Our customers still empty floor-loaded containers by hand, and they can't find people for it. I'd like us to build a truck unloading robot: an arm on a base that drives itself into the container, takes the cartons off the stack and sends them out at the back. Plan on 50 machines a year. Cartons weigh up to 36 kg and measure 250 to 550 mm a side, mostly around 400 x 300 x 250. We need 300 an hour, out of every corner.

The containers are the standard ones, 2.35 m wide and 2.39 m high inside, with a door opening of 2.34 x 2.28 m. Leave at least 100 mm on each side in the door. The bays give us 3.5 m of length to park it, and the dock plates climb at up to 6 degrees. Keep the whole thing under 2.2 tonnes. Behind it comes the customer's own conveyor, which the machine tows by a 25 mm pin; its top is 380 mm above the floor. Power is a 400 V three-phase socket with 32 A, and we've promised sites no more than 15 kW.

Docks are unheated and full of cardboard dust, and people walk around there all day. It has to satisfy ISO 10218, and pressing a stop button must never drop the carton that's in the air. How you hold the cartons, how you get them past the arm and who makes what is up to you.

The designer's answer:

**Twelve seconds in a steel box**

Three hundred cartons an hour is 12 s each. The hard places are the upper corners, the floor row and a 36 kg carton held far out. A gantry would need legs where the cartons must pass, and a four-axis palletising arm can't turn its hand from a carton's front to its top. I take a six-axis arm: 890 mm from shoulder to elbow, 1,035 mm on to the wrist, with the shoulder 175 mm ahead of the first axis. The wrist reaches 175 + 890 + 1,036 = 2,101 mm.

**Arm and conveyor side by side**

A conveyor under the arm would save width. But 380 mm of conveyor plus a 400 mm carton puts the arm's foot at about 800 mm, and an upright lower arm then ends at 800 + 575 + 890 + 136 = 2,401 mm, above the roof. So the conveyor runs down the right side and the foot stands at 481 mm. Pump and cabinet go behind the arm as counterweight.

The widest points are the scanner guards, 2,025 mm apart. The 605 mm rollers take a 550 mm carton, and their 76.2 mm pitch keeps three under a 250 mm one. There are 33 in three zones, each with a motor roller. Its 2 N m gives 2 / 0.025 = 80 N of push, where a 36 kg carton with 5% rolling drag asks 18 N.

**Holding a carton by two faces**

Stacked cartons leave no gap for clamp jaws, so the hand uses suction. Three rows of four cups on a carton's front would resist 4 x 95 N x (0.132 + 0.066) m = 75 N m about the lowest row. A 400 mm deep carton brings 353 N x 0.2 m = 71 N m, which leaves nothing for braking.

The hand therefore has a fixed face with 16 cups and a hinged one with 12. Open, both lie in one plane, so that the hand can go flat against the stack and pull a carton out; shut, they hold its top and front. The fixed face alone gives 16 x 95 = 1,520 N, over four times the weight.

A 63 mm cylinder works the hinge on a 71 mm crank. It holds 1,962 N x 46.5 mm = 91 N m open and 2,182 N x 52.4 mm = 114 N m shut.

The fixed face's middle lies 293 mm off the flange's axis. Turned up or down, it reaches roof or floor cartons while the wrist stays clear. In the far upper corner the cups still reach about 1.3 m ahead of the base.

**What each axis carries**

I estimate the hand at 34 kg and work with a carton of the usual size. Worst holding torques, with the arm's estimated weight in A2 and A3:

- A2, stretched: 9.81 x (36 x 2.6 + 34 x 2.32 + 186) = 3,520 N m. The drive gives 2,900 continuously and 7,200 at peak.
- A3: 9.81 x (36 x 1.71 + 34 x 1.43 + 55) = 1,620 N m, against 1,360 and 3,400.
- A4 and A5, at the worst tilt: 9.81 x (36 x 0.67 + 34 x 0.39) = 370 N m, against 400 and 340 continuous, 980 and 850 peak.
- A6: 9.81 x (36 x 0.37 + 34 x 0.22) = 204 N m, against 245. A 550 mm carton brings 229, too close to call until the hand is weighed.

A2, A3 and A5 can pass through their worst poses but can't stay there on motor torque. The brakes can hold: 32 x 171 = 5,470 N m on A2, 16 x 161 = 2,580 on A3 and 5 x 121 = 605 on A4 and A5. Larger motors at elbow and wrist would load A2 further, so for now the arm controller limits dwell: it sets the brakes whenever the loaded arm waits in such a pose, or at A4's worst tilt with one of the largest cartons.

A1 lifts nothing. Its 5,300 N m peak turns an estimated 790 kg m² at 6.7 rad/s², reaching 180 degrees a second in about half a second, or 0.6 s at best with the drives' power capped at 7.8 kW. Cycloidal reducers with their own main bearings carry every joint. A4's bearings take 1,660 N m of tilt and see about 1,300 at rest.

**Castings where shape pays, plate elsewhere**

At 50 a year, sand patterns are affordable and die-casting tools aren't. Foot and turret are ductile iron, stiff and low down. Lower arm, elbow, forearm and wrist are A356 aluminium, heat treated to T6, because their weight loads the axes behind them. Castings get 1.5 degrees of draft and 3 mm of stock on machined seats.

The chassis is welded from 100 mm S355 box tube with laser-cut decks. The arm's mounting plate is ground and drilled after it is welded to its two tubes, which takes out the distortion from those welds. The hand is mostly 6061 plate, milled where it has pockets and laser-cut where it is flat. Channels, guards and cabinet are bent sheet. Motors, reducers, pump, rollers and valves are bought.

**A hose through a turning arm**

The 50 mm vacuum hose rises through A1 on a swivel, so it turns with the turret untwisted. Cables wind half a turn either way around it. Metal bell mouths, 112 mm in the bore, guard both ends; their press fit also holds on a cold dock. From the turret the hose runs outside the arm in a sliding sleeve, with a slack loop at the shoulder. Leads for the elbow's and wrist's motors go inside the lower arm, and those of A5 and A6 on through hollow A4. A dry claw pump behind a paper filter is chosen for the dust.

**Stopping with the vacuum on**

The drives brake on their ramps before their torque is cut. Pump starter and 24 V logic are fed ahead of the safety contactors, and the zone valves are open when dead, so a stop leaves the vacuum on. When the air is dumped, check valves lock the hinge cylinder. Two laser scanners watch the floor, and a radar watches deck and conveyor before a restart.

A1 turns 370 degrees, more than a fixed stop allows, so it ends on a trailing pawl. A2 and A3 end on plates under their reducers' screws. All three have soft aluminium buffers, which are renewed after a crash.

**Driving in and standing on jacks**

Two driven wheels steer by their speed difference, with castors behind. A 6 degree ramp asks about 1,950 x 9.81 x (0.105 + 0.02) = 2.4 kN; the wheels give 2 x 290 / 0.125 = 4.6 kN. For work, four 10 kN jacks lift about 20 kN. The line from the right front to the right rear jack is the weakest against tipping: arm, hand and carton bring roughly 300 kg m beyond it, and the rest holds about 900. That is at rest. A1's full speed adds about (36 x 2.78 + 34 x 2.5 + 186) x 3.14² x 1.06 / 9.81 = 395, and A2's peak torque (7,200 - 3,520) / 9.81 = 375: too much together. So the arm controller needs limits on speed and braking over that side, and the right front jack's highest load must be worked out.

**Assembly and service**

Chassis, running gear and conveyor come first, then pump and cabinet. The arm is built aside, craned onto two dowels and bolted down. The hand is leak-tested on the bench and screwed on from below. Oil is filled and drained from outside, and each axis has zero marks for mastering.

**Check against the brief**

- 36 kg cartons: missed for long holding at the worst poses of A2, A3 and A5, and of A4 with the largest cartons (about 420 N m); peak torque and brakes cover moving and stopping. This stays open until the mean torques of the 12 s cycle are known; where they pass the ratings, motor or reducer must grow. A4's bearings have only about a quarter in hand, so the arm controller keeps its ramps gentle when the arm is stretched.
- 250 to 550 mm cartons: met on the conveyor, and a row of cups is 246 mm wide. Four rows take 258 mm, so on a 250 mm face one row is switched off. Placing the cups with 2 mm to spare each side, and grip on soft or torn board, are to be tested.
- 300 an hour: to be tested, with motor heating.
- Every corner: within reach; collision-free paths are to be tested.
- Door: met, 157 mm each side. The turret's top, with its leads, is at about 2.01 m, but the forearm must be lowered to drive through.
- Length 3.5 m: met, 3.06 m when parked with the arm turned across the base.
- 2.2 tonnes: estimated at 1.75 to 1.95 without the pump's backup supply, to be weighed.
- 6 degree ramp: force met for the machine alone; with the conveyor in tow, and for grip on a wet plate, to be tested.
- Tow pin and 380 mm conveyor: met, with a 26 mm hole and roller tops at 380 mm.
- 400 V, 32 A, 15 kW: pump, compressor and 24 V supply are rated at 7.2 kW together, which after losses leaves under 7.8 for arm and wheels. Short peaks would miss that: A1 alone could reach 5,300 x 3.14 = 16.6 kW. So the arm controller caps the drives' power at what is left, which may slow the cycle; to be tested.
- Cold and dust: to be tested.
- ISO 10218: missed as long as a mains failure can drop a carton; the rest is to be assessed.
- No drop at a stop button: the circuit keeps the vacuum on, but grip through the stop isn't shown. At A1's full speed a stretched-out carton pulls outward with 36 x 2.78 x 3.14² = 990 N. Before release the speed at which the cups hold that and the braking must be calculated, and set as a limit in the arm controller. Holding through a mains failure: missed. It stops the pump, and there is no large vacuum reserve, so a carton could fall on someone. Before release a battery with an inverter, not yet in the model that follows, must keep the pump and its starter's 24 V logic running, with a horn sounding, until the carton has been taken down. Its running time, size and place have to be worked out, and its weight, for which 2.2 - 1.95 = 0.25 tonnes are left.
- 50 a year: the processes suit it.

The other weak spot is the outside hose. Its slack covers only the working moves, so the arm controller's safe limits keep the wrist within them.

design.py (build123d, millimetres) builds the pieces and their assembly, and ends with product, the parts list, where each made piece names the folder of its shop programs. Its other words: bodies: what moves as one, the first standing still; joins: how the copies of a body hold; joints: a tree, each at 0 in the pose drawn; stops: copies that meet at the end of a range; loops: pins that close a linkage; couples: gears, screws, belts and cables; followers: pushed along until they touch; rolls: how it runs on the floor; cables: drawn only; order: each copy with the way it comes from, and how far; show: about six seconds of the product at work; along: threaded on before the wire is fixed; pushed: stays until it is moved on; yearly: how many are made in a year; spec: the ratings, loads, sizes and flows of such a product; drives: what moves each axis; tools: tool points with their payload; tolerances: datums, sizes and fits that matter, by piece. Part 1 of 7:

FILE: design.py
"""Container unloader: a six-axis arm with a two-face suction gripper on a driven base with pump, cabinet and roller conveyor."""

import math
from bisect import bisect
from contextlib import contextmanager
from functools import cache
from itertools import accumulate
from typing import NamedTuple

from build123d import *


# ---------------------------------------------------------------- axes and pose
DECK_Z, PEDESTAL_H, MOUNT_T = 300, 150, 31.3
FOOT_Z = DECK_Z + PEDESTAL_H + MOUNT_T  # underside of the arm's foot
SHOULDER_X, SHOULDER_Z = 175, 575
LOWER_ARM = 890
ELBOW_RISE, FOREARM_REACH = 50, 1035
A4_X = 270  # from the elbow to the forearm's root
WRIST_X = FOREARM_REACH - A4_X
FLANGE_X = 185
A2_POSE, A3_POSE, A5_POSE = -121, 102.2, 103.8

FOOT = Pos(0, 0, FOOT_Z)
SHOULDER = FOOT * Pos(SHOULDER_X, 0, SHOULDER_Z) * Rot(0, A2_POSE, 0)
ELBOW = SHOULDER * Pos(LOWER_ARM, 0, 0) * Rot(0, A3_POSE, 0)
FOREARM = ELBOW * Pos(A4_X, 0, ELBOW_RISE)
WRIST = FOREARM * Pos(WRIST_X, 0, 0) * Rot(0, A5_POSE, 0)
TOOL = WRIST * Pos(FLANGE_X, 0, 0) * Rot(0, -90, 0)


# ---------------------------------------------------------------- drawing aids
def facing(way, level, u=0, v=0):
    """The plane that looks along way ("+Z", "-Y", ...) at that coordinate; u and v are its origin's other two coordinates, in the order x, y, z."""
    k, origin, normal = "XYZ".index(way[1]), [u, v], [0, 0, 0]
    origin.insert(k, level)
    normal[k] = 1 if way[0] == "+" else -1
    return Plane(origin, x_dir=(0, 1, 0) if k == 0 else (1, 0, 0), z_dir=normal)


def circle_of(pitch_d, count, first=None):
    first = 180 / count if first is None else first
    return [(pitch_d / 2 * math.cos(a), pitch_d / 2 * math.sin(a)) for a in (math.radians(first + k * 360 / count) for k in range(count))]


def corners(w, h, u=0, v=0):
    return [(u + i * w / 2, v + j * h / 2) for i, j in ((1, 1), (-1, 1), (-1, -1), (1, -1))]


def spun(points, degrees):
    """Points (u, v) or (u, v, radius), turned about the origin."""
    c, s = math.cos(math.radians(degrees)), math.sin(math.radians(degrees))
    return [(u * c - v * s, u * s + v * c, *corner) for u, v, *corner in points]


def outline(points, plane=Plane.XY):
    """A flat face through points (u, v), or (u, v, radius) where the corner is rounded."""
    face = Face(Wire.make_polygon([(p[0], p[1], 0) for p in points]))
    for p in points:
        if len(p) > 2 and p[2]:
            face = face.fillet_2d(p[2], [min(face.vertices(), key=lambda c: math.hypot(c.X - p[0], c.Y - p[1]))])
    return plane * (face if face.normal_at().Z > 0 else -face)


def oblong(u0, u1, v0, v1, r=0):
    return [(u0, v0, r), (u1, v0, r), (u1, v1, r), (u0, v1, r)]


def half_section(profile):
    """The sketch of a round piece: (radius, z) points, to be revolved about Z."""
    return outline(profile, Plane.XZ)


def turned(profile, plane=Plane.XY):
    return plane * Solid.revolve(half_section(profile), 360, Axis.Z)


def rod(d, z0, z1, plane=Plane.XY, bore=0):
    return turned([(bore / 2, z0), (d / 2, z0), (d / 2, z1), (bore / 2, z1)], plane)


def slab(points, z0, z1, plane=Plane.XY):
    return Solid.extrude(outline(points, plane.offset(z0)), plane.z_dir * (z1 - z0))


def block(x0, x1, y0, y1, z0, z1):
    return Solid.make_box(x1 - x0, y1 - y0, z1 - z0, Plane((x0, y0, z0)))


def tapered(plane, *levels):
    """A ruled solid through outlines at levels: (z, points), (z, points), ..."""
    return Solid.make_loft([outline(points, plane.offset(z)).outer_wire() for z, points in levels], ruled=True)


PITCH = {3: 0.5, 4: 0.7, 5: 0.8, 6: 1, 8: 1.25, 10: 1.5, 12: 1.75, 16: 2, 20: 2.5, 13.16: 1.337, 16.66: 1.337, 20.96: 1.814, 32: 1.5}  # 13.16 is G1/4, 16.66 is G3/8, 20.96 is G1/2
TAP_DRILL = {3: 2.5, 4: 3.3, 5: 4.2, 6: 5, 8: 6.8, 10: 8.5, 12: 10.2, 16: 14, 20: 17.5, 13.16: 11.8, 16.66: 15, 20.96: 19, 32: 30.5}
CLEAR = {3: 3.4, 4: 4.5, 5: 5.5, 6: 6.6, 8: 9, 10: 11, 12: 13.5, 16: 17.5, 20: 22}
HEAD = {3: 5.5, 4: 7, 5: 8.5, 6: 10, 8: 13, 10: 16, 12: 18, 16: 24, 20: 30}  # ISO 4762
KEY = {3: 2.5, 4: 3, 5: 4, 6: 5, 8: 6, 10: 8, 12: 10, 16: 14, 20: 17}
DRILL_POINT = math.tan(math.radians(20))  # of a 140 degree drill, per mm of radius


class Holes(NamedTuple):
    """Holes that go in at spots of a plane, against its normal. kind: "drill", "tap" or "ream". sunk: a counterbore's diameter and depth. flat: drawn without the drill's point."""

    plane: Plane
    spots: list
    d: float
    depth: float
    kind: str = "drill"
    through: bool = False
    sunk: tuple = ()
    flat: bool = False
    point: float = DRILL_POINT

    @property
    def drilled(self):
        return self.depth if self.through or self.flat else self.depth + {"tap": 3 * PITCH.get(self.d, 0), "ream": 1, "drill": 0}[self.kind]

    def solids(self):
        r, core = self.d / 2, {"tap": TAP_DRILL.get(self.d), "ream": self.d - 0.2, "drill": self.d}[self.kind] / 2
        profile = [(0, 0), (self.sunk[0] / 2, 0), (self.sunk[0] / 2, -self.sunk[1]), (r, -self.sunk[1])] if self.sunk else [(0, 0), (r, 0)]
        profile += [(r, -self.depth)]
        if self.kind != "drill" and self.drilled > self.depth:
            profile += [(core, -self.depth), (core, -self.drilled)]
        hole = turned(profile + [(0, -self.drilled - (0 if self.through or self.flat else core * self.point))])
        return [at * hole for at in self.places()]

    def places(self, lift=0):
        return [self.plane.location * Pos(u, v, lift) for u, v in self.spots]

    def seats(self):
        return self.places(-self.sunk[1] if self.sunk else 0)

    def behind(self):
        return [at * Rot(180, 0, 0) for at in self.places(-self.depth)]

    def threads(self):
        return [{"male": False, "d": self.d, "pitch": PITCH[self.d], "from": tuple(a.position), "to": tuple(b.position)} for a, b in zip(self.places(), self.places(-self.depth)) if self.kind == "tap"]


def passing(plane, spots, size, depth, sunk=0):
    """Clearance holes for screws of that size, with counterbores sunk deep."""
    return Holes(plane, spots, CLEAR[size], depth, through=True, sunk=(HEAD[size] + (1 if size < 8 else 2), sunk) if sunk else ())


def tapped(plane, spots, size, depth, through=False):
    return Holes(plane, spots, size, depth, "tap", through)


def mark(plane):
    """A drilled zero mark. With an axis's two marks in line its motor is within one turn of the mastered place, and the resolver gives the rest"""
    return Holes(plane, [(0, 0)], 3, 1.5, flat=True)


def beyond(holes, place, gap=0):
    """The plane on which through holes come out, in the coordinates of the piece that lies there: place is where their own piece lies in it."""
    return Plane(place * holes.plane.offset(-holes.depth - gap).location)


def tapped_for(holes, place, depth, through=False):
    size = next(m for m, d in CLEAR.items() if d == holes.d)
    return tapped(beyond(holes, place), holes.spots, size, depth, through)


def bores(holes):
    return [solid for group in holes.values() for solid in group.solids()]


def flat_piece(plan, thickness, holes, windows=()):
    with BuildPart() as plate:
        with BuildSketch():
            add(outline(plan))
            for window in windows:
                add(outline(window), mode=Mode.SUBTRACT)
        extrude(amount=thickness)
        if holes:
            add(bores(holes), mode=Mode.SUBTRACT)
    return plate.part


def section(x, y0, y1, z0, z1, n, mid, slope):
    """The outline across X at x: y0 to y1 wide at height mid, z0 to z1 high; n is 2 for an ellipse and 6 for a rounded box. Both halves lean in by slope."""
    y, half, edges = (y0 + y1) / 2, (y1 - y0) / 2, []
    for high in (z1 - mid, z0 - mid):
        lean = min(slope * abs(high), 0.6 * half)
        turns = [k * math.pi / 400 for k in range(401)]
        rise = [abs(math.sin(t)) ** (2 / n) if 0 < k < 400 else 0 for k, t in enumerate(turns)]
        fine = [Vector(x, y + (half - lean * r) * math.copysign(abs(math.cos(t)) ** (2 / n), math.cos(t)), mid + high * r) for t, r in zip(turns, rise)]
        run = [0, *accumulate((b - a).length for a, b in zip(fine, fine[1:]))]
        spots = [(bisect(run, s := run[-1] * k / 12) - 1, s) for k in range(1, 12)]
        points = [fine[0], *(fine[i] + (fine[i + 1] - fine[i]) * ((s - run[i]) / (run[i + 1] - run[i])) for i, s in spots), fine[-1]]
        ways = [Vector(0, -lean, way * high).normalized() * (run[-1] / 12) for way in (1, -1)]
        edges.append(Edge.make_spline(points, ways, parameters=list(range(13)), scale=False))
    return Wire(edges)


def even(rows, count):
    """Rows at even steps, on curves that pass through the given ones and never overshoot them."""
    steps = [math.hypot(b[0] - a[0], max(abs(v - u) for u, v in zip(a[1:5], b[1:5]))) for a, b in zip(rows, rows[1:])]
    rates = [[(v - u) / h for u, v in zip(a, b)] for a, b, h in zip(rows, rows[1:], steps)]
    slopes = [rates[0], *([2 * p * q / (p + q) if p * q > 0 else 0 for p, q in zip(a, b)] for a, b in zip(rates, rates[1:])), rates[-1]]
    out = []
    for i in range(count):
        s, k = i * sum(steps) / (count - 1), 0
        while k < len(steps) - 1 and s > steps[k]:
            s, k = s - steps[k], k + 1
        t, h = s / steps[k], steps[k]
        out.append([(1 + 2 * t) * (1 - t) ** 2 * a + t * (1 - t) ** 2 * h * p + t * t * (3 - 2 * t) * b + t * t * (t - 1) * h * q for a, b, p, q in zip(rows[k], rows[k + 1], slopes[k], slopes[k + 1])])
    return out


DRAFT = math.tan(math.radians(1.5))


def flowing(rows, count=20, at=Plane.XY):
    """A smooth body along X through rows (x, y0, y1, z0, z1, n), drafted both ways from z = 0."""
    return Solid.make_loft([at * section(*row, 0, DRAFT) for row in even(rows, count)])


def faceted(rows, count):
    """A beam along X through rows (x, y0, y1, half width, depth and width of the outer bevel, inner bevel), drafted both ways from z = 0."""
    wires = []
    for x, y0, y1, w, deep, wide, inner in even(rows, count):
        half = [(y0 + DRAFT * (w - wide), w - wide), (y0 + deep, w), (y1 - inner, w), (y1 - DRAFT * (w - inner), w - inner)]
        wires.append(Wire.make_polygon([(x, y, z) for y, z in [(y0, 0), *half, (y1, 0), *((y, -z) for y, z in half[::-1])]]))
    return Solid.make_loft(wires)


def on_circle(centre, r, degrees):
    """Station and half width of a hub's outline."""
    return centre + r * math.cos(math.radians(degrees)), r * math.sin(math.radians(degrees))


PULL_Y = Plane((0, 0, 0), x_dir=(1, 0, 0), z_dir=(0, -1, 0))  # its y is the piece's z: for castings that part at y = 0


class Sheet(NamedTuple):
    """A sheet bent along parallel lines, with an inside radius of one thickness or, in plate, a wider one. legs: between the sharp corners of its underside; a positive angle folds up."""

    t: float
    legs: tuple
    angles: tuple
    wider: float = 0

    @property
    def radius(self):
        return self.wider or self.t

    @property
    def k(self):
        return 0.43 if self.wider else 0.38

    def allowance(self, n):
        return math.radians(abs(self.angles[n])) * (self.radius + self.k * self.t)

    def setback(self, n):
        return (self.radius + self.t * (self.angles[n] > 0)) * math.tan(math.radians(abs(self.angles[n])) / 2)

    def x(self, leg, along):
        """Where a point that lies so far along that leg is in the flat."""
        return along + sum(self.legs[n] - 2 * self.setback(n) + self.allowance(n) for n in range(leg))

    def start(self, n):
        return self.x(n, self.legs[n] - self.setback(n))

    def hinge(self, n):
        return Axis((self.start(n), 0, self.radius + self.t if self.angles[n] > 0 else -self.radius), (0, -1 if self.angles[n] > 0 else 1, 0))

    def frame(self, leg):
        place = Pos()
        for n in range(leg):
            centre = self.hinge(n).position
            place = place * Pos(centre) * Rot(0, -self.angles[n], 0) * Pos(-centre) * Pos(-self.allowance(n), 0, 0)
        return place

    def top(self, leg):
        return Plane(self.frame(leg) * Pos(0, 0, self.t))

    @property
    def width(self):
        return self.x(len(self.angles), self.legs[-1])

    def folded(self, flat):
        parts, start = [], -9000
        for n in range(len(self.legs)):
            end = self.start(n) if n < len(self.angles) else 9000
            parts += [self.frame(n) * Solid.extrude(face, (0, 0, self.t)) for face in (flat & outline(oblong(start, end, -9000, 9000))).faces()]
            if n < len(self.angles):
                start = end + self.allowance(n)
                for strip in (flat & outline(oblong(end, start, -9000, 9000))).faces():
                    box = strip.bounding_box()
                    parts.append(self.frame(n) * Solid.revolve(outline(oblong(box.min.Y, box.max.Y, 0, self.t), facing("+X", end)), abs(self.angles[n]), self.hinge(n)))
        return parts


UP, DOWN = facing("+Z", 0), facing("-Z", 0)
FLIP = Rot(180, 0, 0)


# ---------------------------------------------------------------- standard fasteners
def hexagon(across):
    return circle_of(across / math.cos(math.radians(30)), 6, 0)


@cache
def cap_screw(size, length):
    """ISO 4762."""
    r, head = size / 2, HEAD[size] / 2
    return turned([(0, -length), (r - 0.6, -length), (r, 0.6 - length), (r, 0), (head, 0), (head, 0.9 * size), (head - 0.1 * size, size), (0, size)]).cut(slab(hexagon(KEY[size]), 0.45 * size, size))


LOCK_NUT = {4: (7, 3.2, 5), 5: (8, 4.7, 6.2), 6: (10, 5.2, 7), 10: (16, 8.4, 11.4), 12: (18, 10.8, 14.4)}  # ISO 10511: across flats, height of the hexagon, height
WASHER = {5: (5.3, 10, 1), 6: (6.4, 12, 1.6), 10: (10.5, 20, 2), 12: (13, 24, 2.5)}  # ISO 7089; M10 and M12 are hardened, 300 HV
GROOVE = {1.5: (2, 1.1), 2.5: (3.2, 1.9), 3.5: (4.7, 2.7)}  # width and depth for an O-ring's cord


def lock_nut(size):
    across, h, top = LOCK_NUT[size]
    return slab(hexagon(across), 0, h).fuse(turned([(0, h), (0.47 * across, h), (0.4 * across, top), (0, top)])).cut(rod(size, 0, top)).clean()


def washer(bore, d, t):
    return rod(d, 0, t, bore=bore)


def o_ring(bore, cord):
    """Drawn unsqueezed."""
    return Solid.make_torus((bore + cord) / 2, cord / 2)


def face_groove(bore, cord, z0, z1):
    return rod(bore + cord + GROOVE[cord][0], z0, z1, bore=bore + cord - GROOVE[cord][0])


def grommet(hole, bore, panel, lip):
    """The panel reaches down from z = 0; the lip behind it is small enough to snap through the hole."""
    r, rim = hole / 2, hole / 2 + 1.25 * lip
    barb = min(rim, 1.08 * r)
    return turned([(bore / 2, lip), (rim, lip, 0.4 * lip), (rim, 0), (r, 0), (r, -panel), (barb, -panel), (r - 0.5, -panel - lip), (bore / 2, -panel - lip)])


def lip_seal(bore, d, width):
    """As moulded: tight in its seat, with its lip under the shaft's size."""
    outer, lip = d / 2 + 0.15, bore / 2 - 0.4
    return turned([(lip + 1.5, 0), (outer, 0), (outer, width), (lip + 1.5, width), (lip, 0.6 * width), (lip, 0.4 * width)])


class PinSlot(NamedTuple):
    """A second dowel's slot in a plane: close across the line to the first register, and free along it."""

    plane: Plane
    spot: tuple
    register: tuple
    d: float
    depth: float
    play: float = 2

    def ends(self):
        middle, along = Vector(self.spot), (Vector(self.register) - Vector(self.spot)).normalized()
        return [self.plane.from_local_coords(middle + along * side * self.play / 2) for side in (-1, 1)]

    def solid(self):
        a, b = self.ends()
        with BuildPart(mode=Mode.PRIVATE) as slot:
            with BuildSketch(Plane((a + b) / 2, x_dir=b - a, z_dir=self.plane.z_dir)):
                SlotCenterToCenter(self.play, self.d + 0.02)
            extrude(amount=-self.depth)
        return slot.part


def dowel(d, length):
    """ISO 2338."""
    return turned([(0, 0), (d / 2 - 0.6, 0), (d / 2, 1.5), (d / 2, length - 1.5), (d / 2 - 0.6, length), (0, length)])


def diamond_pin(d, length, held):
    """Beyond the length that is pressed in it is 0.05 under size, and relieved toward +x and -x, so that its hole may lie 0.12 off that way."""
    reliefs = [slab([(side * d, 0.5 * d), (side * 0.1 * d, 0.5 * d), (side * 0.42 * d, 0), (side * 0.1 * d, -0.5 * d), (side * d, -0.5 * d)], held, length) for side in (1, -1)]
    return dowel(d, length).cut(rod(2 * d, held, length, bore=d - 0.05)).cut(*reliefs)


def shoulder_screw(d, shoulder, size, thread):
    """ISO 7379."""
    head, h = 0.75 * d, round(0.72 * d)
    return turned([(0, -shoulder - thread), (size / 2, -shoulder - thread), (size / 2, -shoulder), (d / 2 - 0.02, -shoulder), (d / 2 - 0.02, 0), (head, 0), (head, h), (0, h)]).cut(slab(hexagon(d / 2), 0.4 * h, h))


# ---------------------------------------------------------------- servo motors: flange face at z = 0, shaft toward +z
class Motor(NamedTuple):
    side: int
    length: int
    flange: int
    pilot: float
    pitch_d: int
    screw: int
    shaft_d: int
    shaft_l: int
    key: tuple  # width, height above the shaft
    rotor_d: int
    stator_d: int
    bearing: tuple  # outside diameter, width
    plug_z: int
    seal: tuple  # the shaft seal's bore and outside diameter
    ring: tuple  # bore and cord of the O-ring in the flange
    bore: int = 0

    def spans(self):
        """From the flange inward: front bearing, stator, brake, rear bearing, resolver."""
        w, z, out = self.bearing[1], 0, []
        for size in (w, round(0.45 * self.length), round(0.14 * self.length), w, round(0.07 * self.length)):
            out.append((z - 3 - size, z - 3))
            z -= 3 + size
        return out

    @property
    def holes(self):
        return passing(facing("-Z", -self.flange), circle_of(self.pitch_d, 4), self.screw, self.flange)

    @property
    def in_oil(self):
        return self.side > 120

    @property
    def cap(self):
        """Half the width of the rear cap."""
        return self.side / 2 - 11 if self.bore else (0.44 if self.in_oil else 0.37) * self.side

    def plug(self, way):
        """The mouth of the power (1) or the resolver (-1) plug."""
        return (self.side / 2 + 30, way * 0.11 * self.side, -self.plug_z)

    @property
    def socket(self):
        """The wrist's motors have one M17 hybrid socket on the rear cap, for power, brake and resolver."""
        return facing("+X", math.ceil(self.cap + SOCKET_L), 0, -self.plug_z)

    @property
    def shaft_tap(self):
        """DIN 332."""
        return tapped(facing("+Z", self.shaft_l), [(0, 0)], self.screw, 2.5 * self.screw)


LARGE_MOTOR = Motor(174, 300, 20, 114.3, 200, 12, 35, 79, (10, 3), 90, 150, (72, 17), 255, (45, 60), (118, 2.5))
MEDIUM_MOTOR = Motor(130, 215, 14, 110, 145, 8, 24, 55, (8, 3), 66, 112, (52, 15), 175, (30, 42), (118, 2.5))
SMALL_MOTOR = Motor(80, 150, 8, 70, 90, 5, 14, 40, (5, 2), 46, 72, (35, 11), 108, (14, 24), (72, 1.5))
HOLLOW_MOTOR = Motor(110, 120, 10, 110, 136, 5, 44, 22, (6, 2), 66, 100, (58, 7), 110, (44, 54), (118, 2.5), 32)
MOTOR_PILOT_H, MOTOR_SEAL_W, SHAFT_SHOULDER = 3, 5, 4
SOCKET_THREAD, SOCKET_L, SOCKET_BORE, SOCKET_DEPTH = 17, 7, 13, 8  # M17 x 1


def motor_housing(m):
    h, cap = m.side / 2, -round((0.72 if m.in_oil or m.bore else 0.6) * m.length)
    if m.bore:
        shell = [rod(m.pitch_d + 14, -m.flange, 0), rod(m.pilot - 0.04, 0, MOTOR_PILOT_H), rod(m.side, cap, -m.flange), rod(2 * m.cap, -m.length, cap)]
    else:
        c, cut = m.pitch_d / 2 / math.sqrt(2) - HEAD[m.screw] / 2 - 1.5, 0.11 * m.side
        turn = lambda points: [p for i, j in ((1, 0), (0, 1), (-1, 0), (0, -1)) for p in ((i * x - j * y, j * x + i * y) for x, y in points)]
        shell = [slab(oblong(-h, h, -h, h), -m.flange, 0) & rod(m.pitch_d + HEAD[m.screw] + 3, -m.flange, 0), rod(m.pilot - 0.04, 0, MOTOR_PILOT_H),
                 slab(turn([(h, c - 4), (h - 4, c), (c, c), (c, h - 4), (c - 4, h)]), cap, -m.flange), slab(turn([(m.cap, c - cut), (c - cut, m.cap)]), -m.length, cap)]
    if m.in_oil:
        plugs = [rod(0.17 * m.side, 0, m.plug(way)[0], facing("+X", 0, *m.plug(way)[1:])) for way in (1, -1)]
        recesses = [Rot(0, 0, 90 * k) * slab(oblong(-0.2 * m.side, 0.2 * m.side, cap + 14, -m.flange - 14, 6), h - 2, h, facing("+X", 0)) for k in range(4)]
    else:
        plugs, recesses = [rod(SOCKET_THREAD, -SOCKET_L - 3, 0, m.socket)], [rod(SOCKET_BORE, -SOCKET_DEPTH, 0, m.socket)]
    recesses += [face_groove(*m.ring, -GROOVE[m.ring[1]][1], 0), rod(m.seal[1], MOTOR_PILOT_H - MOTOR_SEAL_W, MOTOR_PILOT_H), rod(m.seal[0] + 0.4, -3, 0)]
    front, stator, brake, rear, resolver = m.spans()
    room = [rod(m.shaft_d + 0.4, resolver[0] - (2 if not m.bore else 30), 5), rod(m.stator_d, stator[0] - 1, stator[1] + 1), rod(0.74 * m.stator_d, *brake), rod(m.bearing[0], *resolver), rod(m.bearing[0], *front), rod(m.bearing[0], *rear)]
    return shell[0].fuse(*shell[1:], *plugs).cut(*room, *recesses, *m.holes.solids()).clean()


def motor_stator(m):
    z0, z1 = m.spans()[1]
    gap, outer, head = m.rotor_d / 2 + 0.6, m.stator_d / 2, 0.1 * (z1 - z0)  # the winding heads stand out at both ends
    return turned([(gap + 2, z0), (outer - 3, z0), (outer - 3, z0 + head), (outer, z0 + head), (outer, z1 - head), (outer - 3, z1 - head), (outer - 3, z1), (gap + 2, z1), (gap + 2, z1 - head), (gap, z1 - head), (gap, z0 + head), (gap + 2, z0 + head)])


SHAFT_PLAY = 0.03


def motor_rotor(m):
    spans = m.spans()
    (z0, z1), end = spans[1], spans[4][0] - 1
    head, r = 0.1 * (z1 - z0), m.shaft_d / 2
    shaft = turned([(m.bore / 2, end), (r, end), (r, z0 + head), (m.rotor_d / 2, z0 + head), (m.rotor_d / 2, z1 - head), (r, z1 - head), (r, 1), (r - SHAFT_PLAY / 2, 1), (r - SHAFT_PLAY / 2, m.shaft_l - 0.8), (r - 0.8, m.shaft_l), (m.bore / 2, m.shaft_l)])
    disc = rod(0.6 * m.stator_d, sum(spans[2]) / 2 - 1.5, sum(spans[2]) / 2 + 1.5, bore=m.shaft_d)
    shoulder = [rod(m.seal[0], -2.9, SHAFT_SHOULDER)] * (m.seal[0] > m.shaft_d)
    return shaft.fuse(disc, *shoulder, key_on(m.shaft_d, m.key, 0.25 * m.shaft_l, m.shaft_l - 2)).cut(*m.shaft_tap.solids() * m.in_oil).clean()


KEY_PLAY = 0.3  # over a key's back


def key_on(d, key, z0, z1, play=0):
    return block(d / 2 - 3, d / 2 + key[1] + play, -key[0] / 2, key[0] / 2, z0, z1)


def motor_brake(m):
    z0, z1 = m.spans()[2]
    return rod(0.74 * m.stator_d, z0, z1, bore=m.shaft_d + 2).cut(rod(0.6 * m.stator_d + 2, (z0 + z1) / 2 - 1.8, (z0 + z1) / 2 + 1.8))


def motor_resolver(m):
    return rod(m.bearing[0], *m.spans()[4], bore=m.shaft_d + 1)


ANGLED_PLUG, LONG_PLUG = (26, 0, 13), (25, -12, 69)  # where their leads leave
PLUG_NUT_D, ANGLED_NUT, LONG_NUT = 22, 5, 62  # the coupling nuts, and their lengths beyond the socket


def plug_stem(nut, d, top):
    """The insert, the collar that the nut draws on to the socket, and the head; its key and contacts aren't drawn."""
    insert, collar = SOCKET_BORE / 2 - 0.05, SOCKET_THREAD / 2 - 0.1
    return turned([(0, 0.5 - SOCKET_DEPTH), (insert, 0.5 - SOCKET_DEPTH), (insert, 0), (collar, 0), (collar, 2), (7, 2), (7, nut + 0.5), (d / 2, nut + 0.5), (d / 2, top), (0, top)])


def plug_nut(length):
    """Its grip lies at the outer end."""
    grip = slab(hexagon(PLUG_NUT_D - 1), length - 5, length) & rod(PLUG_NUT_D + 1, length - 5, length)
    return rod(PLUG_NUT_D, 1 - SOCKET_L, length - 5).fuse(grip).cut(rod(SOCKET_THREAD, -SOCKET_L, 2), rod(14.2, 2, length)).clean()


def make_angled_plug():
    x, _, z = ANGLED_PLUG
    return plug_stem(ANGLED_NUT, 18, z + 8).fuse(rod(14, 0, x, facing("+X", 0, 0, z))).clean()


def make_long_plug():
    """It and its nut reach through the trunnion, and its boot starts the lead's coil."""
    x, y, z = LONG_PLUG
    boot = slab([(0, -6), (x - 6, -6, 4), (x - 6, y), (x + 6, y), (x + 6, 6, 14), (0, 6)], z - 6, z + 6)
    return plug_stem(LONG_NUT, 20, z + 8).fuse(boot).clean()


def ring_bearing(d, bore, z0, z1):
    a, b = bore / 2 + 0.3 * (d - bore) / 2, d / 2 - 0.3 * (d - bore) / 2
    return turned([(bore / 2, z0), (a, z0), (a, z0 + 0.6), (b, z0 + 0.6), (b, z0), (d / 2, z0), (d / 2, z1), (b, z1), (b, z1 - 0.6), (a, z1 - 0.6), (a, z1), (bore / 2, z1)])


def motor_bearing(m):
    return ring_bearing(m.bearing[0], m.shaft_d + 0.06, 0, m.bearing[1])


# ---------------------------------------------------------------- cycloidal reducers: output face at z = 0, looking along +z
class Reducer(NamedTuple):
    ratio: int
    length: int
    body_d: int
    flange_d: int
    nose: int  # from the output face to the flange
    flange: int
    case_bolts: tuple  # circle, count, size
    carrier_d: int
    out_bolts: tuple
    pilot: int
    input_d: int
    sunk: int = 0  # of screws that pass through the carrier
    tube: tuple = ()  # the guard tube of a hollow one: outside, bore, length
    back: int = 0  # end plate that takes the motor
    ring: int = 0  # bore of the 3.5 mm O-ring on the case of one that runs in oil; the others run in grease

    @property
    def ring_z(self):
        return -self.nose - self.flange - 9

    @property
    def case_holes(self):
        d, count, size = self.case_bolts
        return passing(facing("+Z", -self.nose), circle_of(d, count), size, self.flange)

    @property
    def out_holes(self):
        d, count, size = self.out_bolts
        if self.sunk:
            return passing(facing("-Z", -self.length), circle_of(d, count), size, self.length, self.sunk)
        return tapped(UP, circle_of(d, count), size, 2 * size + 2)

    @property
    def race(self):
        """Bore, outside diameter and width of a main bearing, and where the two lie."""
        g, w = (self.body_d - self.carrier_d) / 4, round(0.2 * self.length)
        return self.carrier_d - g, self.carrier_d + g, w, (-11 - w, self.back + 4 - self.length)


A1_REDUCER = Reducer(33, 110, 370, 420, 25, 30, (395, 16, 12), 300, (240, 16, 12), 160, 180, tube=(125, 116, 196), ring=364)
A2_REDUCER = Reducer(171, 125, 320, 376, 17, 28, (350, 24, 12), 270, (230, 24, 12), 160, 56, ring=314)
A3_REDUCER = Reducer(161, 100, 200, 244, 13, 22, (222, 16, 10), 170, (140, 16, 10), 100, 42, ring=194)
A4_REDUCER = Reducer(121, 65, 152, 190, 10, 14, (175, 16, 6), 120, (96, 10, 8), 60, 58, 21, (28, 24, 188), back=4)
A5_REDUCER = Reducer(121, 52, 120, 146, 42, 10, (134, 12, 6), 100, (76, 8, 8), 50, 30, 10)
A6_REDUCER = Reducer(81, 62, 104, 140, 6, 10, (126, 12, 5), 88, (76, 12, 6), 50, 28, back=10)
MOTOR_PILOTS = {A4_REDUCER: HOLLOW_MOTOR.pilot, A6_REDUCER: SMALL_MOTOR.pilot}
MOTOR_TAPS = {A4_REDUCER: tapped(facing("-Z", -A4_REDUCER.length), circle_of(HOLLOW_MOTOR.pitch_d, 4), 5, 13), A6_REDUCER: tapped(facing("-Z", -A6_REDUCER.length), circle_of(SMALL_MOTOR.pitch_d, 4), 5, 9.5, True)}

A4_DOWELS = Holes(UP, circle_of(A4_REDUCER.out_bolts[0], 2, 0), 8, 12, "ream", flat=True)
TUBE_SEAL, SHAFT_RING = (28, 38, 7), (35, 1.5)  # in the hollow input gear of A4: on the guard tube, and on the end of the motor's shaft
DRAIN_Z = -11  # A1 is drained just over its output seal, at the bottom of the sump
DRAIN_PORT = Holes(facing("-Y", -A1_REDUCER.body_d / 2, 0, DRAIN_Z), [(0, 0)], 10, 12, "tap", flat=True)


def case_ports(r):
    """A1's drain, or the two ports through which A4 and A6 are filled and vented."""
    grease = [Holes(facing(sign + "X", side * r.flange_d / 2, 0, -r.nose - r.flange / 2), [(0, 0)], 5, 8, "tap", flat=True) for sign, side in (("+", 1), ("-", -1))]
    return [DRAIN_PORT] if r is A1_REDUCER else grease * bool(r.back)


def port_ways(r):
    """The drillings from the ports into the gear chamber; those for grease end between the main bearings."""
    if r is A1_REDUCER:
        return [rod(6, (r.carrier_d - r.body_d) / 2, 0, DRAIN_PORT.plane)]
    wall, z, middle = (r.body_d + r.race[1]) / 4, -r.nose - r.flange / 2, (sum(r.race[3]) + r.race[2]) / 2
    way = [rod(2.5, wall, r.flange_d / 2, facing("+X", 0, 0, z)), rod(3, middle - 2, z + 2, Plane((wall, 0, 0))), rod(2.5, r.carrier_d / 2 - 1, wall, facing("+X", 0, 0, middle))]
    return [Rot(0, 0, turn) * drilling for turn in (0, 180) for drilling in way] * bool(r.back)


def reducer_case(r):
    body, inner, end = r.body_d / 2 - (0.08 if r.body_d > 250 else 0.05), r.carrier_d / 2 + 0.2, -r.length
    rear = [(inner, end + r.back - 0.5), (MOTOR_PILOTS[r] / 2, end + r.back - 0.5), (MOTOR_PILOTS[r] / 2, end)] if r.back else [(inner, end)]
    case = turned([(inner, -2), *rear, (body - 1, end), (body, end + 1), (body, -r.nose - r.flange), (r.flange_d / 2, -r.nose - r.flange), (r.flange_d / 2, -r.nose), (body, -r.nose), (body, -3), (body - 1, -2)])
    bore, d, w, levels = r.race
    wide, deep = GROOVE[3.5]
    groove = [rod(r.body_d, r.ring_z - wide / 2, r.ring_z + wide / 2, bore=r.body_d - 2 * deep)] * bool(r.ring)
    return case.cut(*groove, *(rod(d, z, z + w) for z in levels), rod(d, -8, -2), *r.case_holes.solids(), *(MOTOR_TAPS[r].solids() if r in MOTOR_TAPS else ()),
                    *(port.solids()[0] for port in case_ports(r)), *port_ways(r))


def input_collar(r, play=0):
    """The bearing of an input that isn't carried by a motor's shaft."""
    return rod(r.input_d + 10 + 2 * play, 8 - r.length - play, 20 - r.length + play, bore=r.input_d - 2)


def reducer_carrier(r):
    end, seat, out = r.back - r.length, r.input_d / 2 + 0.2, r.carrier_d / 2
    if r.tube:
        middle = [(r.tube[1] / 2, 4), (r.tube[1] / 2, -r.tube[2]), (r.tube[0] / 2 - 1, -r.tube[2]), (r.tube[0] / 2, 2 - r.tube[2]), (r.tube[0] / 2, -0.4 * r.length)]
    else:
        middle = [(0, 4), (0, -0.3 * r.length)]
    carrier = turned([*middle, (seat, middle[-1][1]), (seat, end), (out, end), (out, 0), (r.pilot / 2 - 0.02, 0), (r.pilot / 2 - 0.02, 3), (r.pilot / 2 - 1, 4)])
    bore, d, w, levels = r.race
    collar = [input_collar(r, 0.05)] if r in (A1_REDUCER, A5_REDUCER) else []
    return carrier.cut(*collar, *(rod(d, z - 0.03, z + w + 0.03, bore=bore - 0.06) for z in levels), *r.out_holes.solids(), *A4_DOWELS.solids() * (r is A4_REDUCER))


def reducer_bearing(r):
    bore, d, w, _ = r.race
    return ring_bearing(d, bore, 0, w)


def reducer_seal(r):
    """As moulded: tight in the case, with its lip under the carrier's size."""
    outer, lip = r.race[1] / 2 + 0.3, r.carrier_d / 2 - 0.6
    return turned([(lip + 2, -8), (outer, -8), (outer, -2), (lip + 2, -2), (lip, -4), (lip, -6)])


class InputGear(NamedTuple):
    """It is keyed on the shaft of the motor whose flange lies at motor_z, and held by a screw in the shaft's end or, on the wrist's motors, by a set screw."""

    reducer: Reducer
    motor: Motor
    motor_z: int
    screw_l: int

    @property
    def top(self):
        return -0.4 * self.reducer.length - 0.5

    @property
    def hole(self):
        r, m = self.reducer, self.motor
        if not m.in_oil:
            return tapped(facing("+Y", r.input_d / 2, 0, self.motor_z + 13), [(0, 0)], 5, (r.input_d - m.shaft_d) / 2 + 1, True)
        depth = self.top - self.motor_z - m.shaft_l
        return passing(facing("+Z", self.top), [(0, 0)], m.screw, depth, depth - self.screw_l + 2 * m.screw)


def reducer_input(gear):
    r, m, z, _ = gear
    socket = [rod(m.shaft_d - SHAFT_PLAY, z, z + m.shaft_l), key_on(m.shaft_d, m.key, z, z + m.shaft_l, KEY_PLAY)]
    seals = [rod(TUBE_SEAL[1], gear.top - TUBE_SEAL[2], gear.top), face_groove(*SHAFT_RING, z + m.shaft_l, z + m.shaft_l + GROOVE[SHAFT_RING[1]][1])] * bool(m.bore)
    return rod(r.input_d, z + 5, gear.top, bore=m.bore).cut(*socket, *seals, *gear.hole.solids())


A2_MOTOR_Z, A3_MOTOR_Z = -280, -138
INPUT_GEARS = {"A2": InputGear(A2_REDUCER, LARGE_MOTOR, A2_MOTOR_Z, 120), "A3": InputGear(A3_REDUCER, MEDIUM_MOTOR, A3_MOTOR_Z, 50),
               "A4": InputGear(A4_REDUCER, HOLLOW_MOTOR, -A4_REDUCER.length, 6), "A6": InputGear(A6_REDUCER, SMALL_MOTOR, -A6_REDUCER.length, 6)}
WHEEL_Z, WHEEL_PILOT = -A1_REDUCER.length - 4, 140
WHEEL_TAPS = tapped(facing("-Z", WHEEL_Z), circle_of(160, 8), 8, 18)
PULLEY_Z, PULLEY_BORE = -A5_REDUCER.length - 1, 14


def make_a1_reducer_input():
    r = A1_REDUCER
    return rod(r.input_d, WHEEL_Z, -0.4 * r.length - 0.5, bore=r.tube[0] + 4).fuse(rod(WHEEL_PILOT - 0.04, WHEEL_Z - 8, WHEEL_Z, bore=r.tube[0] + 4), input_collar(r)).cut(*WHEEL_TAPS.solids()).clean()


DRAIN_L, DRAIN_CAP = 54, 10


def make_drain_tube():
    return slab(hexagon(14), 0, DRAIN_L - 8).fuse(rod(DRAIN_PORT.d, -10, 0), rod(12, 0, DRAIN_L)).cut(rod(6, -10, DRAIN_L)).clean()


def make_drain_cap():
    return slab(hexagon(16), DRAIN_L - 7, DRAIN_L - 7 + DRAIN_CAP).cut(rod(12, 0, DRAIN_L))


# a bell mouth in each end of A1's guard tube keeps hose and cables off the steel's edge; it is of metal, so that its press fit holds on a cold dock
MOUTH_SEAT, MOUTH_BORE, MOUTH_D, MOUTH_IN, MOUTH_OUT = A1_REDUCER.tube[1] + 0.1, 112, 140, 20, 12
MOUTH_OUTSIDE = [(MOUTH_SEAT / 2 - 0.6, -MOUTH_IN), (MOUTH_SEAT / 2, 0.6 - MOUTH_IN), (MOUTH_SEAT / 2, 0), (MOUTH_D / 2, 0), (MOUTH_D / 2, MOUTH_OUT)]
MOUTH_RUN_OUT = [(MOUTH_BORE / 2 + 1, -MOUTH_IN), (MOUTH_BORE / 2, 6 - MOUTH_IN)]  # its inner end falls away from the cables


def make_bell_mouth():
    with BuildPart() as mouth:
        revolve(half_section([*MOUTH_OUTSIDE, (MOUTH_BORE / 2, MOUTH_OUT, MOUTH_OUT), *MOUTH_RUN_OUT[::-1]]), Axis.Z)
    return mouth.part


def make_a5_reducer_input():
    r = A5_REDUCER
    return rod(r.input_d, PULLEY_Z, -0.3 * r.length - 0.5).fuse(input_collar(r), rod(PULLEY_BORE, PULLEY_Z - 28, PULLEY_Z), key_on(PULLEY_BORE, SMALL_MOTOR.key, PULLEY_Z - 26, PULLEY_Z - 1)).clean()


# ---------------------------------------------------------------- the toothed belt of A5: HTD 5M, 15 wide
BELT_W, PULLEY_TEETH, PULLEY_D, PULLEY_HUB, PULLEY_L = 15, 30, 46.6, 8, 28


def make_pulley():
    groove = outline([(PULLEY_D / 2 + 0.3, 1.62), (PULLEY_D / 2 - 2.16, 1.52, 1.4), (PULLEY_D / 2 - 2.16, -1.52, 1.4), (PULLEY_D / 2 + 0.3, -1.62)])
    with BuildPart() as pulley:
        with BuildSketch(Plane.XY.offset(PULLEY_HUB)):
            Circle(PULLEY_D / 2)
            with PolarLocations(0, PULLEY_TEETH):
                add(groove, mode=Mode.SUBTRACT)
        extrude(amount=PULLEY_L - PULLEY_HUB)
        add([rod(33, 0, PULLEY_HUB), rod(51, PULLEY_HUB, PULLEY_HUB + 1.5), rod(51, PULLEY_L - 1.5, PULLEY_L)])
        add([rod(PULLEY_BORE, 0, PULLEY_L), key_on(PULLEY_BORE, SMALL_MOTOR.key, 0, PULLEY_L, KEY_PLAY), *PULLEY_TAP.solids()], mode=Mode.SUBTRACT)
    return pulley.part


PULLEY_TAP = tapped(facing("+Y", 16.5, 0, PULLEY_HUB / 2), [(0, 0)], 5, 11, True)


def set_screw(size, length):
    """ISO 4026."""
    return turned([(0, -length), (size / 2 - 0.6, -length), (size / 2, 0.6 - length), (size / 2, 0), (0, 0)]).cut(slab(hexagon(size / 2), -0.4 * length, 0))


def make_toothed_belt():
    r = PULLEY_D / 2  # its teeth lie in the pulleys' grooves and aren't drawn
    with BuildPart() as belt:
        with BuildSketch(Plane.XY.offset(-BELT_W / 2)), Locations((BELT_CENTRES / 2, 0)):
            SlotCenterToCenter(BELT_CENTRES, 2 * r + 3.5)
            SlotCenterToCenter(BELT_CENTRES, 2 * r, mode=Mode.SUBTRACT)
        extrude(amount=BELT_W)
    return belt.part


# ---------------------------------------------------------------- the arm's outer shapes
STOCK = 3  # on the faces of castings that are machined
FOOT_W, FOOT_L, FOOT_PLATE, FOOT_TOP = 480, 600, 32, 145
FOOT_BELL = [(0, 0), (230, 0), (230, FOOT_PLATE), (215, FOOT_PLATE, 8), (204, 132, 8), (196, FOOT_TOP - 5), (156, FOOT_TOP - 3), (154, FOOT_TOP), (0, FOOT_TOP)]
MARK_LUG_ANGLE = -35
PAWL_LUG_W, PAWL_FACE, PAWL_GAP, PAWL_CHEEK, PAWL_Z = 60, -246, 27, -295, 85  # the forked lug of the first axis's trailing stop, at the back


def foot_plan(shrink=0):
    w, l = FOOT_W / 2 - shrink, FOOT_L / 2 - shrink
    quarter = [(w, l - 100, 20), (w - 70, l - 0, 20)]
    return [(i * x, j * y, r) for i, j in ((1, 1), (-1, 1), (-1, -1), (1, -1)) for x, y, r in quarter[:: i * j]]


@cache
def foot_skin():
    plate = tapered(Plane.XY, (0, foot_plan()), (FOOT_PLATE, foot_plan(1)))
    lug = tapered(Plane.XY.rotated((0, 0, MARK_LUG_ANGLE)), (10, oblong(170, 262, -52, 52, 12)), (128, oblong(170, 256, -46, 46, 12)))
    pawl_lug = tapered(Plane.XY, *((z, oblong(-PAWL_LUG_W / 2 - slim, PAWL_LUG_W / 2 + slim, PAWL_CHEEK - slim, -190, 6)) for z, slim in ((28, 2.5), (PAWL_Z + PAWL_LUG_W / 2, 0))))
    return plate.fuse(turned(FOOT_BELL), lug, pawl_lug).clean()


SKIRT_Z, SKIRT_TOP, SKIRT_R = 150, 330, 240
A1_OFFSET, A1_PAD = 180, 375  # the first motor stands behind the axis
DRUM_R, DRUM_FACE, DRUM_BACK = 198, -60, 175
SHELF_Z = 778
STOP_PIN_R, STOP_PIN_Z = 282, (158, 178)
FILL_SPOT, SIDE_PADS_X, SIDE_PADS_Z = (-226, 308), (45, 110), (245, 290)  # the filler's boss under the motor, and the two pads on the skirt
DRUM = facing("+Y", 0, SHOULDER_X, SHOULDER_Z)


def drafted(points, y0, y1):
    """A body across the parting y = 0, from a side outline (x, z, r) that shrinks toward both ends."""
    cx, cz = (sum(p[k] for p in points) / len(points) for k in (0, 1))
    at = lambda y: (-y, [(x - math.copysign(DRAFT * abs(y), x - cx), z - math.copysign(DRAFT * abs(y), z - cz), r) for x, z, r in points])
    return tapered(PULL_Y, at(y0), at(0), at(y1))


@cache
def turret_skin():
    skirt = turned([(0, SKIRT_Z), (228, SKIRT_Z), (230, 178), (SKIRT_R, 186), (SKIRT_R - 2, SKIRT_TOP - 15, 30), (120, SKIRT_TOP), (0, SKIRT_TOP + 3)])
    drum = turned([(0, DRUM_FACE), (DRUM_R - 2, DRUM_FACE), (DRUM_R, 0), (DRUM_R - 4, DRUM_BACK - 22, 26), (125, DRUM_BACK), (0, DRUM_BACK)], DRUM)
    column = drafted([(78, 300, 0), (186, 300, 0), (322, 470, 0), (78, 470, 0)], -52, 130)
    gear_boss = turned([(0, 232), (60, 236, 12), (78, 252, 12), (80, A1_PAD - 12), (0, A1_PAD - 10)], Plane((-A1_OFFSET, 0, 0)))
    pad = drafted(oblong(-A1_OFFSET - 93, -A1_OFFSET + 93, 322, A1_PAD + STOCK + 2, 6), -93, 95)
    shelf_boss = drafted(oblong(SHOULDER_X - 50, SHOULDER_X + 50, 740, SHELF_Z + STOCK + 2, 5), -30, 110)
    stop_pin = drafted(oblong(215, STOP_PIN_R, *STOP_PIN_Z, 4), -24, 24)
    fill_boss = drafted(oblong(FILL_SPOT[0] - 14, FILL_SPOT[0] + 14, FILL_SPOT[1] - 14, 340, 10), PAD_NEAR + 2, 10)
    side_pads = [drafted(oblong(*SIDE_PADS_X, z - 17, z + 17, 5), -SKIRT_R, 10) for z in SIDE_PADS_Z]
    return skirt.fuse(drum, column, gear_boss, pad, shelf_boss, stop_pin, fill_boss, *side_pads).clean()


HUB_R, TOP_R, HUB_SEAT_D, TOP_SEAT_D = 175, 110, 316, 188
HUB_FACE, TOP_FACE = -105, -200  # where the two reducers seat
OUTER_FACE = -325
GUIDE_SPOTS = [(255, 0), (780, 50)]
ARM_BOSSES = [(x, side * z) for x, z in ((205, 100), (405, 58), (545, 50)) for side in (1, -1)] + GUIDE_SPOTS[1:]
LOWER_ARM_ROWS = [
    *((on_circle(0, HUB_R, a)[0], y0, -116, on_circle(0, HUB_R, a)[1], deep, deep, 7) for a, y0, deep in ((175, -166, 7), (160, -170, 10), (140, -184, 13), (115, -218, 16), (90, -258, 20))),
    (110, -308, -116, 163, 34, 32, 9), (200, -325, -140, 142, 44, 46, 32), (330, -325, -182, 116, 44, 54, 26), (480, -325, -206, 95, 42, 52, 20),
    (640, -325, -210, 86, 38, 46, 22), (780, -322, -210, 97, 30, 32, 16),
    *((on_circle(LOWER_ARM, TOP_R, a)[0], y0, -210, on_circle(LOWER_ARM, TOP_R, a)[1], deep, deep, 7) for a, y0, deep in ((90, -308, 18), (62, -292, 15), (38, -278, 12), (20, -270, 9), (7, -268, 7))),
]


A2_RANGE, A3_RANGE, OVERTRAVEL = (-175, 60), (-120, 165), 1
# A buffer is a slug of soft aluminium. It bears its drive's peak torque below yield, and in a crash it is upset at about 250 MPa and then renewed.
# With the arm stretched and loaded A2 brings 2.1 kJ at full speed (17 mm, 165 kN at the end) and A3 0.7 kJ (11 mm, 83 kN); A1 brings 0.6 kJ at 80 degrees a second (7 mm, 120 kN)
A1_BUFFER, A2_BUFFER, A3_BUFFER = (20, 20), (22, 40), (16, 28)  # diameter and height
STUD_M, STUD_L = 5, 16


def stud_tap(plane, spots=((0, 0),)):
    return tapped(plane, spots, STUD_M, STUD_L / 2 + 1.5)


def crush_buffer(d, h):
    with BuildPart() as buffer:
        with BuildSketch():
            Circle(d / 2)
        extrude(amount=h)
        add(stud_tap(DOWN).solids(), mode=Mode.SUBTRACT)
    return buffer.part


class EndStop(NamedTuple):
    """A plate under a reducer's case screws, with a buffer at each end for a lug of the lower arm. span: the angles, in the reducer's frame, between which the lug never comes."""

    reducer: Reducer
    span: tuple
    r: int  # of the buffers and the lug
    lug: int  # half its width
    t: float
    buffer: tuple

    @property
    def under(self):
        """Which of the case's screws hold it."""
        return [(math.degrees(math.atan2(v, u)) - self.span[0] + 25) % 360 < self.span[1] - self.span[0] + 50 for u, v in self.reducer.case_holes.spots]

    @property
    def middle(self):
        """The plate's x axis, in the reducer's frame."""
        return sum(self.span) / 2

    @property
    def holes(self):
        spots = spun([spot for spot, under in zip(self.reducer.case_holes.spots, self.under) if under], -self.middle)
        ends = {f"buffer {n}": stud_tap(Plane(Rot(0, 0, angle - self.middle) * facing(way, side * (self.lug + self.buffer[1]), self.r, self.t / 2).location))
                for n, angle, way, side in ((1, self.span[0], "-Y", 1), (2, self.span[1], "+Y", -1))}
        size = self.reducer.case_bolts[2]
        return {"screws": passing(facing("+Z", self.t), spots, size, self.t, size + 1), **ends}

    def flat(self):
        circle, _, size = self.reducer.case_bolts
        inner, outer, face = (circle - HEAD[size]) / 2 - 2.5, self.reducer.flange_d / 2 + 2, self.lug + self.buffer[1]
        pitch = 360 / len(self.under)
        first = pitch * round((self.span[0] - 25) / pitch) - self.middle  # it ends midway between two screws
        last = first + pitch * sum(self.under)
        with BuildSketch(mode=Mode.PRIVATE) as plan:
            Circle(outer)
            add(outline([(0, 0), *(spun([(2 * outer, 0)], first + (last - first) * k / 4)[0] for k in range(5))]), mode=Mode.INTERSECT)
            anvil = spun([(inner - 20, face, 0), (self.r + 15, face, 3), (self.r + 9, face + 24, 8)], self.span[0] - self.middle)
            add(outline([*anvil, *((u, -v, r) for u, v, r in anvil[::-1])]))
            Circle(inner, mode=Mode.SUBTRACT)
            fillet(plan.vertices().filter_by(lambda corner: abs(math.hypot(corner.X, corner.Y) - outer) < 0.01).sort_by(Axis.X)[-2:], 10)
        return plan.face()


A2_STOP = EndStop(A2_REDUCER, (OVERTRAVEL - A2_RANGE[0], 360 - A2_RANGE[1] - OVERTRAVEL), 208, 45, 25.4, A2_BUFFER)
A3_STOP = EndStop(A3_REDUCER, (A3_RANGE[1] + OVERTRAVEL - 180, A3_RANGE[0] - OVERTRAVEL + 180), 142, 28, 19.05, A3_BUFFER)


def stop_plate(stop):
    with BuildPart() as plate:
        extrude(stop.flat(), stop.t, dir=(0, 0, 1))
        add(bores(stop.holes), mode=Mode.SUBTRACT)
    return plate.part


def stop_lug(x, long, wide, y0, y1):
    """long and wide: half its sizes along and across the arm."""
    plan = lambda z: oblong(x - long + DRAFT * abs(z), x + long - DRAFT * abs(z), y0 + DRAFT * abs(z), y1 - DRAFT * abs(z), 4)
    return tapered(UP, *((z, plan(z)) for z in (-wide, 0, wide)))


def boss_plan(x, z):
    """A boss on a side face runs on to the parting, so that it leaves the sand."""
    return oblong(x - 15, x + 15, min(z, 0) - 15, max(z, 0) + 15, 14)

@cache
def lower_arm_skin():
    hub = turned([(0, HUB_FACE), (HUB_SEAT_D / 2, HUB_FACE), (HUB_SEAT_D / 2 + 6, -118), (HUB_SEAT_D / 2 + 6, -138), (0, -138)], facing("+Y", 0))
    top = turned([(0, TOP_FACE), (TOP_SEAT_D / 2, TOP_FACE), (TOP_SEAT_D / 2 + 4, -216), (0, -216)], facing("+Y", 0, LOWER_ARM))
    bosses = [slab(boss_plan(x, z), -OUTER_FACE - 40, 1 - OUTER_FACE, facing("-Y", 0)) for x, z in ARM_BOSSES + GUIDE_SPOTS[:1]]
    lugs = stop_lug(A2_STOP.r, 14, A2_STOP.lug, -160, -83), stop_lug(A2_STOP.r - 6, 26, A2_STOP.lug + 20, -158, -120), stop_lug(LOWER_ARM - A3_STOP.r, 14, A3_STOP.lug, -220, -180)
    return faceted(LOWER_ARM_ROWS, 44).fuse(hub, top, *bosses, *lugs).clean()


BARREL_R, BARREL_FACE, BARREL_RIM = 134, -165, 95
NECK_X, LAMP_X, LAMP_Z, PORT_X, PORT_Z = 246, 160, -73, 10, 141
NECK_ROWS = [(0, -112, 128, -88, 122, 3.2), (70, -98, 142, -88, 116, 3), (140, -66, 147, -92, 102, 2.4), (200, -47, 146, -96, 96, 2), (NECK_X, -46, 146, -96, 96, 2)]


@cache
def elbow_skin():
    barrel = turned([(0, BARREL_FACE), (BARREL_R - 8, BARREL_FACE), (BARREL_R - 2, -120), (BARREL_R + 2, 0), (BARREL_R - 1, BARREL_RIM), (0, BARREL_RIM)], facing("+Y", 0))
    lamp_boss = turned([(0, LAMP_Z), (19, LAMP_Z), (22, -40), (0, -40)], Plane((LAMP_X, 0, 0)))
    port = turned([(0, 100), (36, 100), (33, PORT_Z), (0, PORT_Z)], Plane((PORT_X, 0, 0)))
    return barrel.fuse(flowing(NECK_ROWS, 12, PULL_Y), lamp_boss, port).clean()


FORK_R, NEAR_FACE, FAR_FACE, FORK_GAP, CROTCH_X = 92, -108, 102, 64, 612
FOREARM_ROWS = [(0, -80, 80, -80, 80, 2), (60, -80, 80, -80, 80, 2.2), (220, -76, 76, -75, 75, 2.6), (360, -78, 78, -72, 72, 2.8), (480, -90, 88, -78, 78, 3.2), (600, -102, 96, -87, 87, 3.8),
                *((on_circle(WRIST_X, FORK_R, a)[0], -103, 96, -on_circle(0, FORK_R, a)[1], on_circle(0, FORK_R, a)[1], 5) for a in (90, 70, 50, 30, 12))]
BELT_CENTRES = 225
A5_MOTOR_X = WRIST_X - BELT_CENTRES
BELT_COVER_R, WRIST_COVER_R = 88, 86
FOREARM_GUIDES = [(180, -81, 42), (590, -104, -58)]
FOREARM_BOSSES, BELLY_BOSS = [*FOREARM_GUIDES, (590, -104, 40)], facing("-Z", -94, 150)


def stadium(r):
    return oblong(A5_MOTOR_X - r, WRIST_X + r, -r, r, r - 0.5)


@cache
def forearm_skin():
    near = turned([(0, NEAR_FACE), (WRIST_COVER_R + 2, NEAR_FACE), (FORK_R + 2, -70), (FORK_R + 2, -56), (0, -56)], facing("+Y", 0, WRIST_X))
    far = tapered(facing("+Y", 0), (20, stadium(BELT_COVER_R - 22)), (70, stadium(BELT_COVER_R + 6)), (FAR_FACE, stadium(BELT_COVER_R + 2)))
    bosses = [slab(boss_plan(x, z), 50, -y, facing("-Y", 0)) for x, y, z in FOREARM_BOSSES] + [turned([(0, 0), (14, 0), (16, -24), (0, -24)], BELLY_BOSS)]
    return flowing(FOREARM_ROWS, 26).fuse(near, far, *bosses).clean()


WRIST_Y, WRIST_SEAT, WRIST_COLLAR_D, WRIST_CHEEK_D = 60, 154, 142, 104
WRIST_ROWS = [*((on_circle(0, 72, a)[0], -57, 57, -on_circle(0, 72, a)[1], on_circle(0, 72, a)[1], 6) for a in (177, 166, 150, 130, 110, 90)), (70, -58, 58, -69, 69, 5), (134, -60, 60, -63, 63, 2.4)]


@cache
def wrist_skin():
    collar = turned([(0, 116), (54, 116), (70, 138), (WRIST_COLLAR_D / 2, WRIST_SEAT), (0, WRIST_SEAT)], facing("+X", 0))
    return flowing(WRIST_ROWS, 22).fuse(collar, rod(WRIST_CHEEK_D, -WRIST_Y, WRIST_Y, facing("+Y", 0))).clean()


# ---------------------------------------------------------------- where reducers and motors lie, each in the link that carries it
A1_AT = facing("-Z", FOOT_TOP).location
A1_MOTOR_AT = facing("-Z", A1_PAD, -A1_OFFSET).location * Rot(0, 0, 90)
A2_AT = facing("-Y", HUB_FACE, SHOULDER_X, SHOULDER_Z).location
A2_MOTOR_AT = A2_AT * Pos(0, 0, A2_MOTOR_Z) * Rot(0, 0, 180)
A3_AT = facing("-Y", TOP_FACE).location
A3_MOTOR_AT = A3_AT * Pos(0, 0, A3_MOTOR_Z) * Rot(0, 0, 90)
A4_AT = facing("+X", A4_X, 0, ELBOW_RISE).location
A4_MOTOR_AT = A4_AT * Pos(0, 0, -A4_REDUCER.length)
A5_AT = facing("-Y", WRIST_Y, WRIST_X).location
A5_MOTOR_AT = facing("+Y", FAR_FACE, A5_MOTOR_X).location * Rot(0, 0, 180)
TOOL_FLANGE_T = 15
A6_AT = facing("+X", FLANGE_X - TOOL_FLANGE_T).location
A6_MOTOR_AT = A6_AT * Pos(0, 0, -A6_REDUCER.length) * Rot(0, 0, 180)
ON_Y = facing("+Y", 0)
RING_LEAD = 1.5  # the lead-in of a bore that takes an O-ring


def out_holes(reducer, plane, thick, spot=0):
    """The link's holes for the reducer's output; spot: depth of their spot faces."""
    d, count, size = reducer.out_bolts
    return passing(plane, circle_of(d, count), size, thick, spot) if not reducer.sunk else tapped(plane, circle_of(d, count), size, thick, spot)


def seat(d, z0, z1, plane, lead=0.6):
    """A bore from its mouth at z0 to z1, with a lead-in."""
    step = math.copysign(lead, z1 - z0)
    return turned([(0, z0), (d / 2 + lead, z0), (d / 2, z0 + step), (d / 2, z1), (0, z1)], plane)


# ---------------------------------------------------------------- foot
FOOT_CEILING, FOOT_MOUTH = 117, 392
FOOT_DOWELS = [(0, 262), (210, -120)]
FOOT_SLOT = PinSlot(DOWN, FOOT_DOWELS[1], FOOT_DOWELS[0], 16, 20)
PAWL_PIN, PAWL_PIN_L, PAWL_PIN_END = 20, 60, PAWL_FACE + 9  # its shoulder lies in both cheeks
FOOT_HOLES = {
    "bolts": Holes(facing("+Z", FOOT_PLATE), corners(412, 400) + corners(290, 532), CLEAR[20], FOOT_PLATE, through=True, sunk=(36, 2)),
    "dowel": Holes(DOWN, FOOT_DOWELS[:1], 16, 20, "ream"),
    "reducer": out_holes(A1_REDUCER, facing("-Z", FOOT_CEILING), FOOT_TOP - FOOT_CEILING, 2),
    "plate clamps": passing(facing("+Z", FOOT_PLATE), corners(140, 540), 8, FOOT_PLATE),  # these and the next hold the casting on the mill
    "top clamps": passing(facing("+Z", FOOT_TOP), circle_of(206, 8, 0), 8, FOOT_TOP - FOOT_CEILING),
    "pawl pin": Holes(facing("-Y", PAWL_PIN_END - PAWL_PIN_L, 0, PAWL_Z), [(0, 0)], PAWL_PIN, PAWL_PIN_L, "ream", flat=True),
    "its drill": Holes(facing("-Y", PAWL_PIN_END - 1, 0, PAWL_Z), [(0, 0)], PAWL_PIN - 0.5, 1, point=math.tan(math.radians(31))),
    "pawl": tapped(facing("-Y", PAWL_PIN_END, 0, PAWL_Z), [(0, 0)], 16, 26),
    "buffers": stud_tap(facing("+Z", FOOT_PLATE, 0, PAWL_FACE - PAWL_GAP / 2), [(-50, 0), (50, 0)]),
    "mark": mark(Plane(Rot(0, 0, MARK_LUG_ANGLE) * facing("+X", 257, 0, 112).location)),
}


def foot_room():
    under_lug = tapered(Plane.XY.rotated((0, 0, MARK_LUG_ANGLE)), (-STOCK, oblong(150, 240, -30, 30, 12)), (106, oblong(150, 236, -26, 26, 12)))
    return turned([(0, -STOCK), (FOOT_MOUTH / 2, -STOCK), (184, FOOT_CEILING, 14), (0, FOOT_CEILING)]).fuse(under_lug).clean()


def make_foot():
    with BuildPart() as foot:
        add(foot_skin())
        add([foot_room(), seat(A1_REDUCER.pilot, FOOT_TOP, FOOT_CEILING - 1, UP), FOOT_SLOT.solid(), block(-40, 40, PAWL_FACE - PAWL_GAP, PAWL_FACE, FOOT_PLATE + 2, FOOT_TOP)], mode=Mode.SUBTRACT)
        add(bores(FOOT_HOLES), mode=Mode.SUBTRACT)
    return foot.part


# the trailing stop: the turret's pin throws the pawl over, until a heel lands on its buffer, 188 degrees from the middle either way
PAWL_T, PAWL_TILT = 25.4, 50
PAWL_HEEL = FOOT_PLATE + A1_BUFFER[1] - PAWL_Z
PAWL_HALF = [*spun([(0, PAWL_HEEL, 14), (62, PAWL_HEEL, 4), (62, -12, 6)], PAWL_TILT), (28, 42, 12), *spun([(-63, 70, 4), (-63, 88, 3)], -PAWL_TILT)]
PAWL_PLAN = [*PAWL_HALF, (0, 132, 6), *((-u, v, r) for u, v, r in PAWL_HALF[::-1])]
PAWL_HOLES = {"pivot": Holes(facing("+Z", PAWL_T), [(0, 0)], PAWL_PIN + 0.24, PAWL_T, through=True)}


def make_stop_pawl():
    return flat_piece(PAWL_PLAN, PAWL_T, PAWL_HOLES)


# ---------------------------------------------------------------- turret
A1_SEAT = FOOT_TOP + A1_REDUCER.nose + A1_REDUCER.flange
SEAL_D, SEAL_W, SEAL_Z, SEAL_BACK, SEAL_FACE = 150, 12, 309, 138, 170
PINION_AXIS = Plane((-A1_OFFSET, 0, 0))
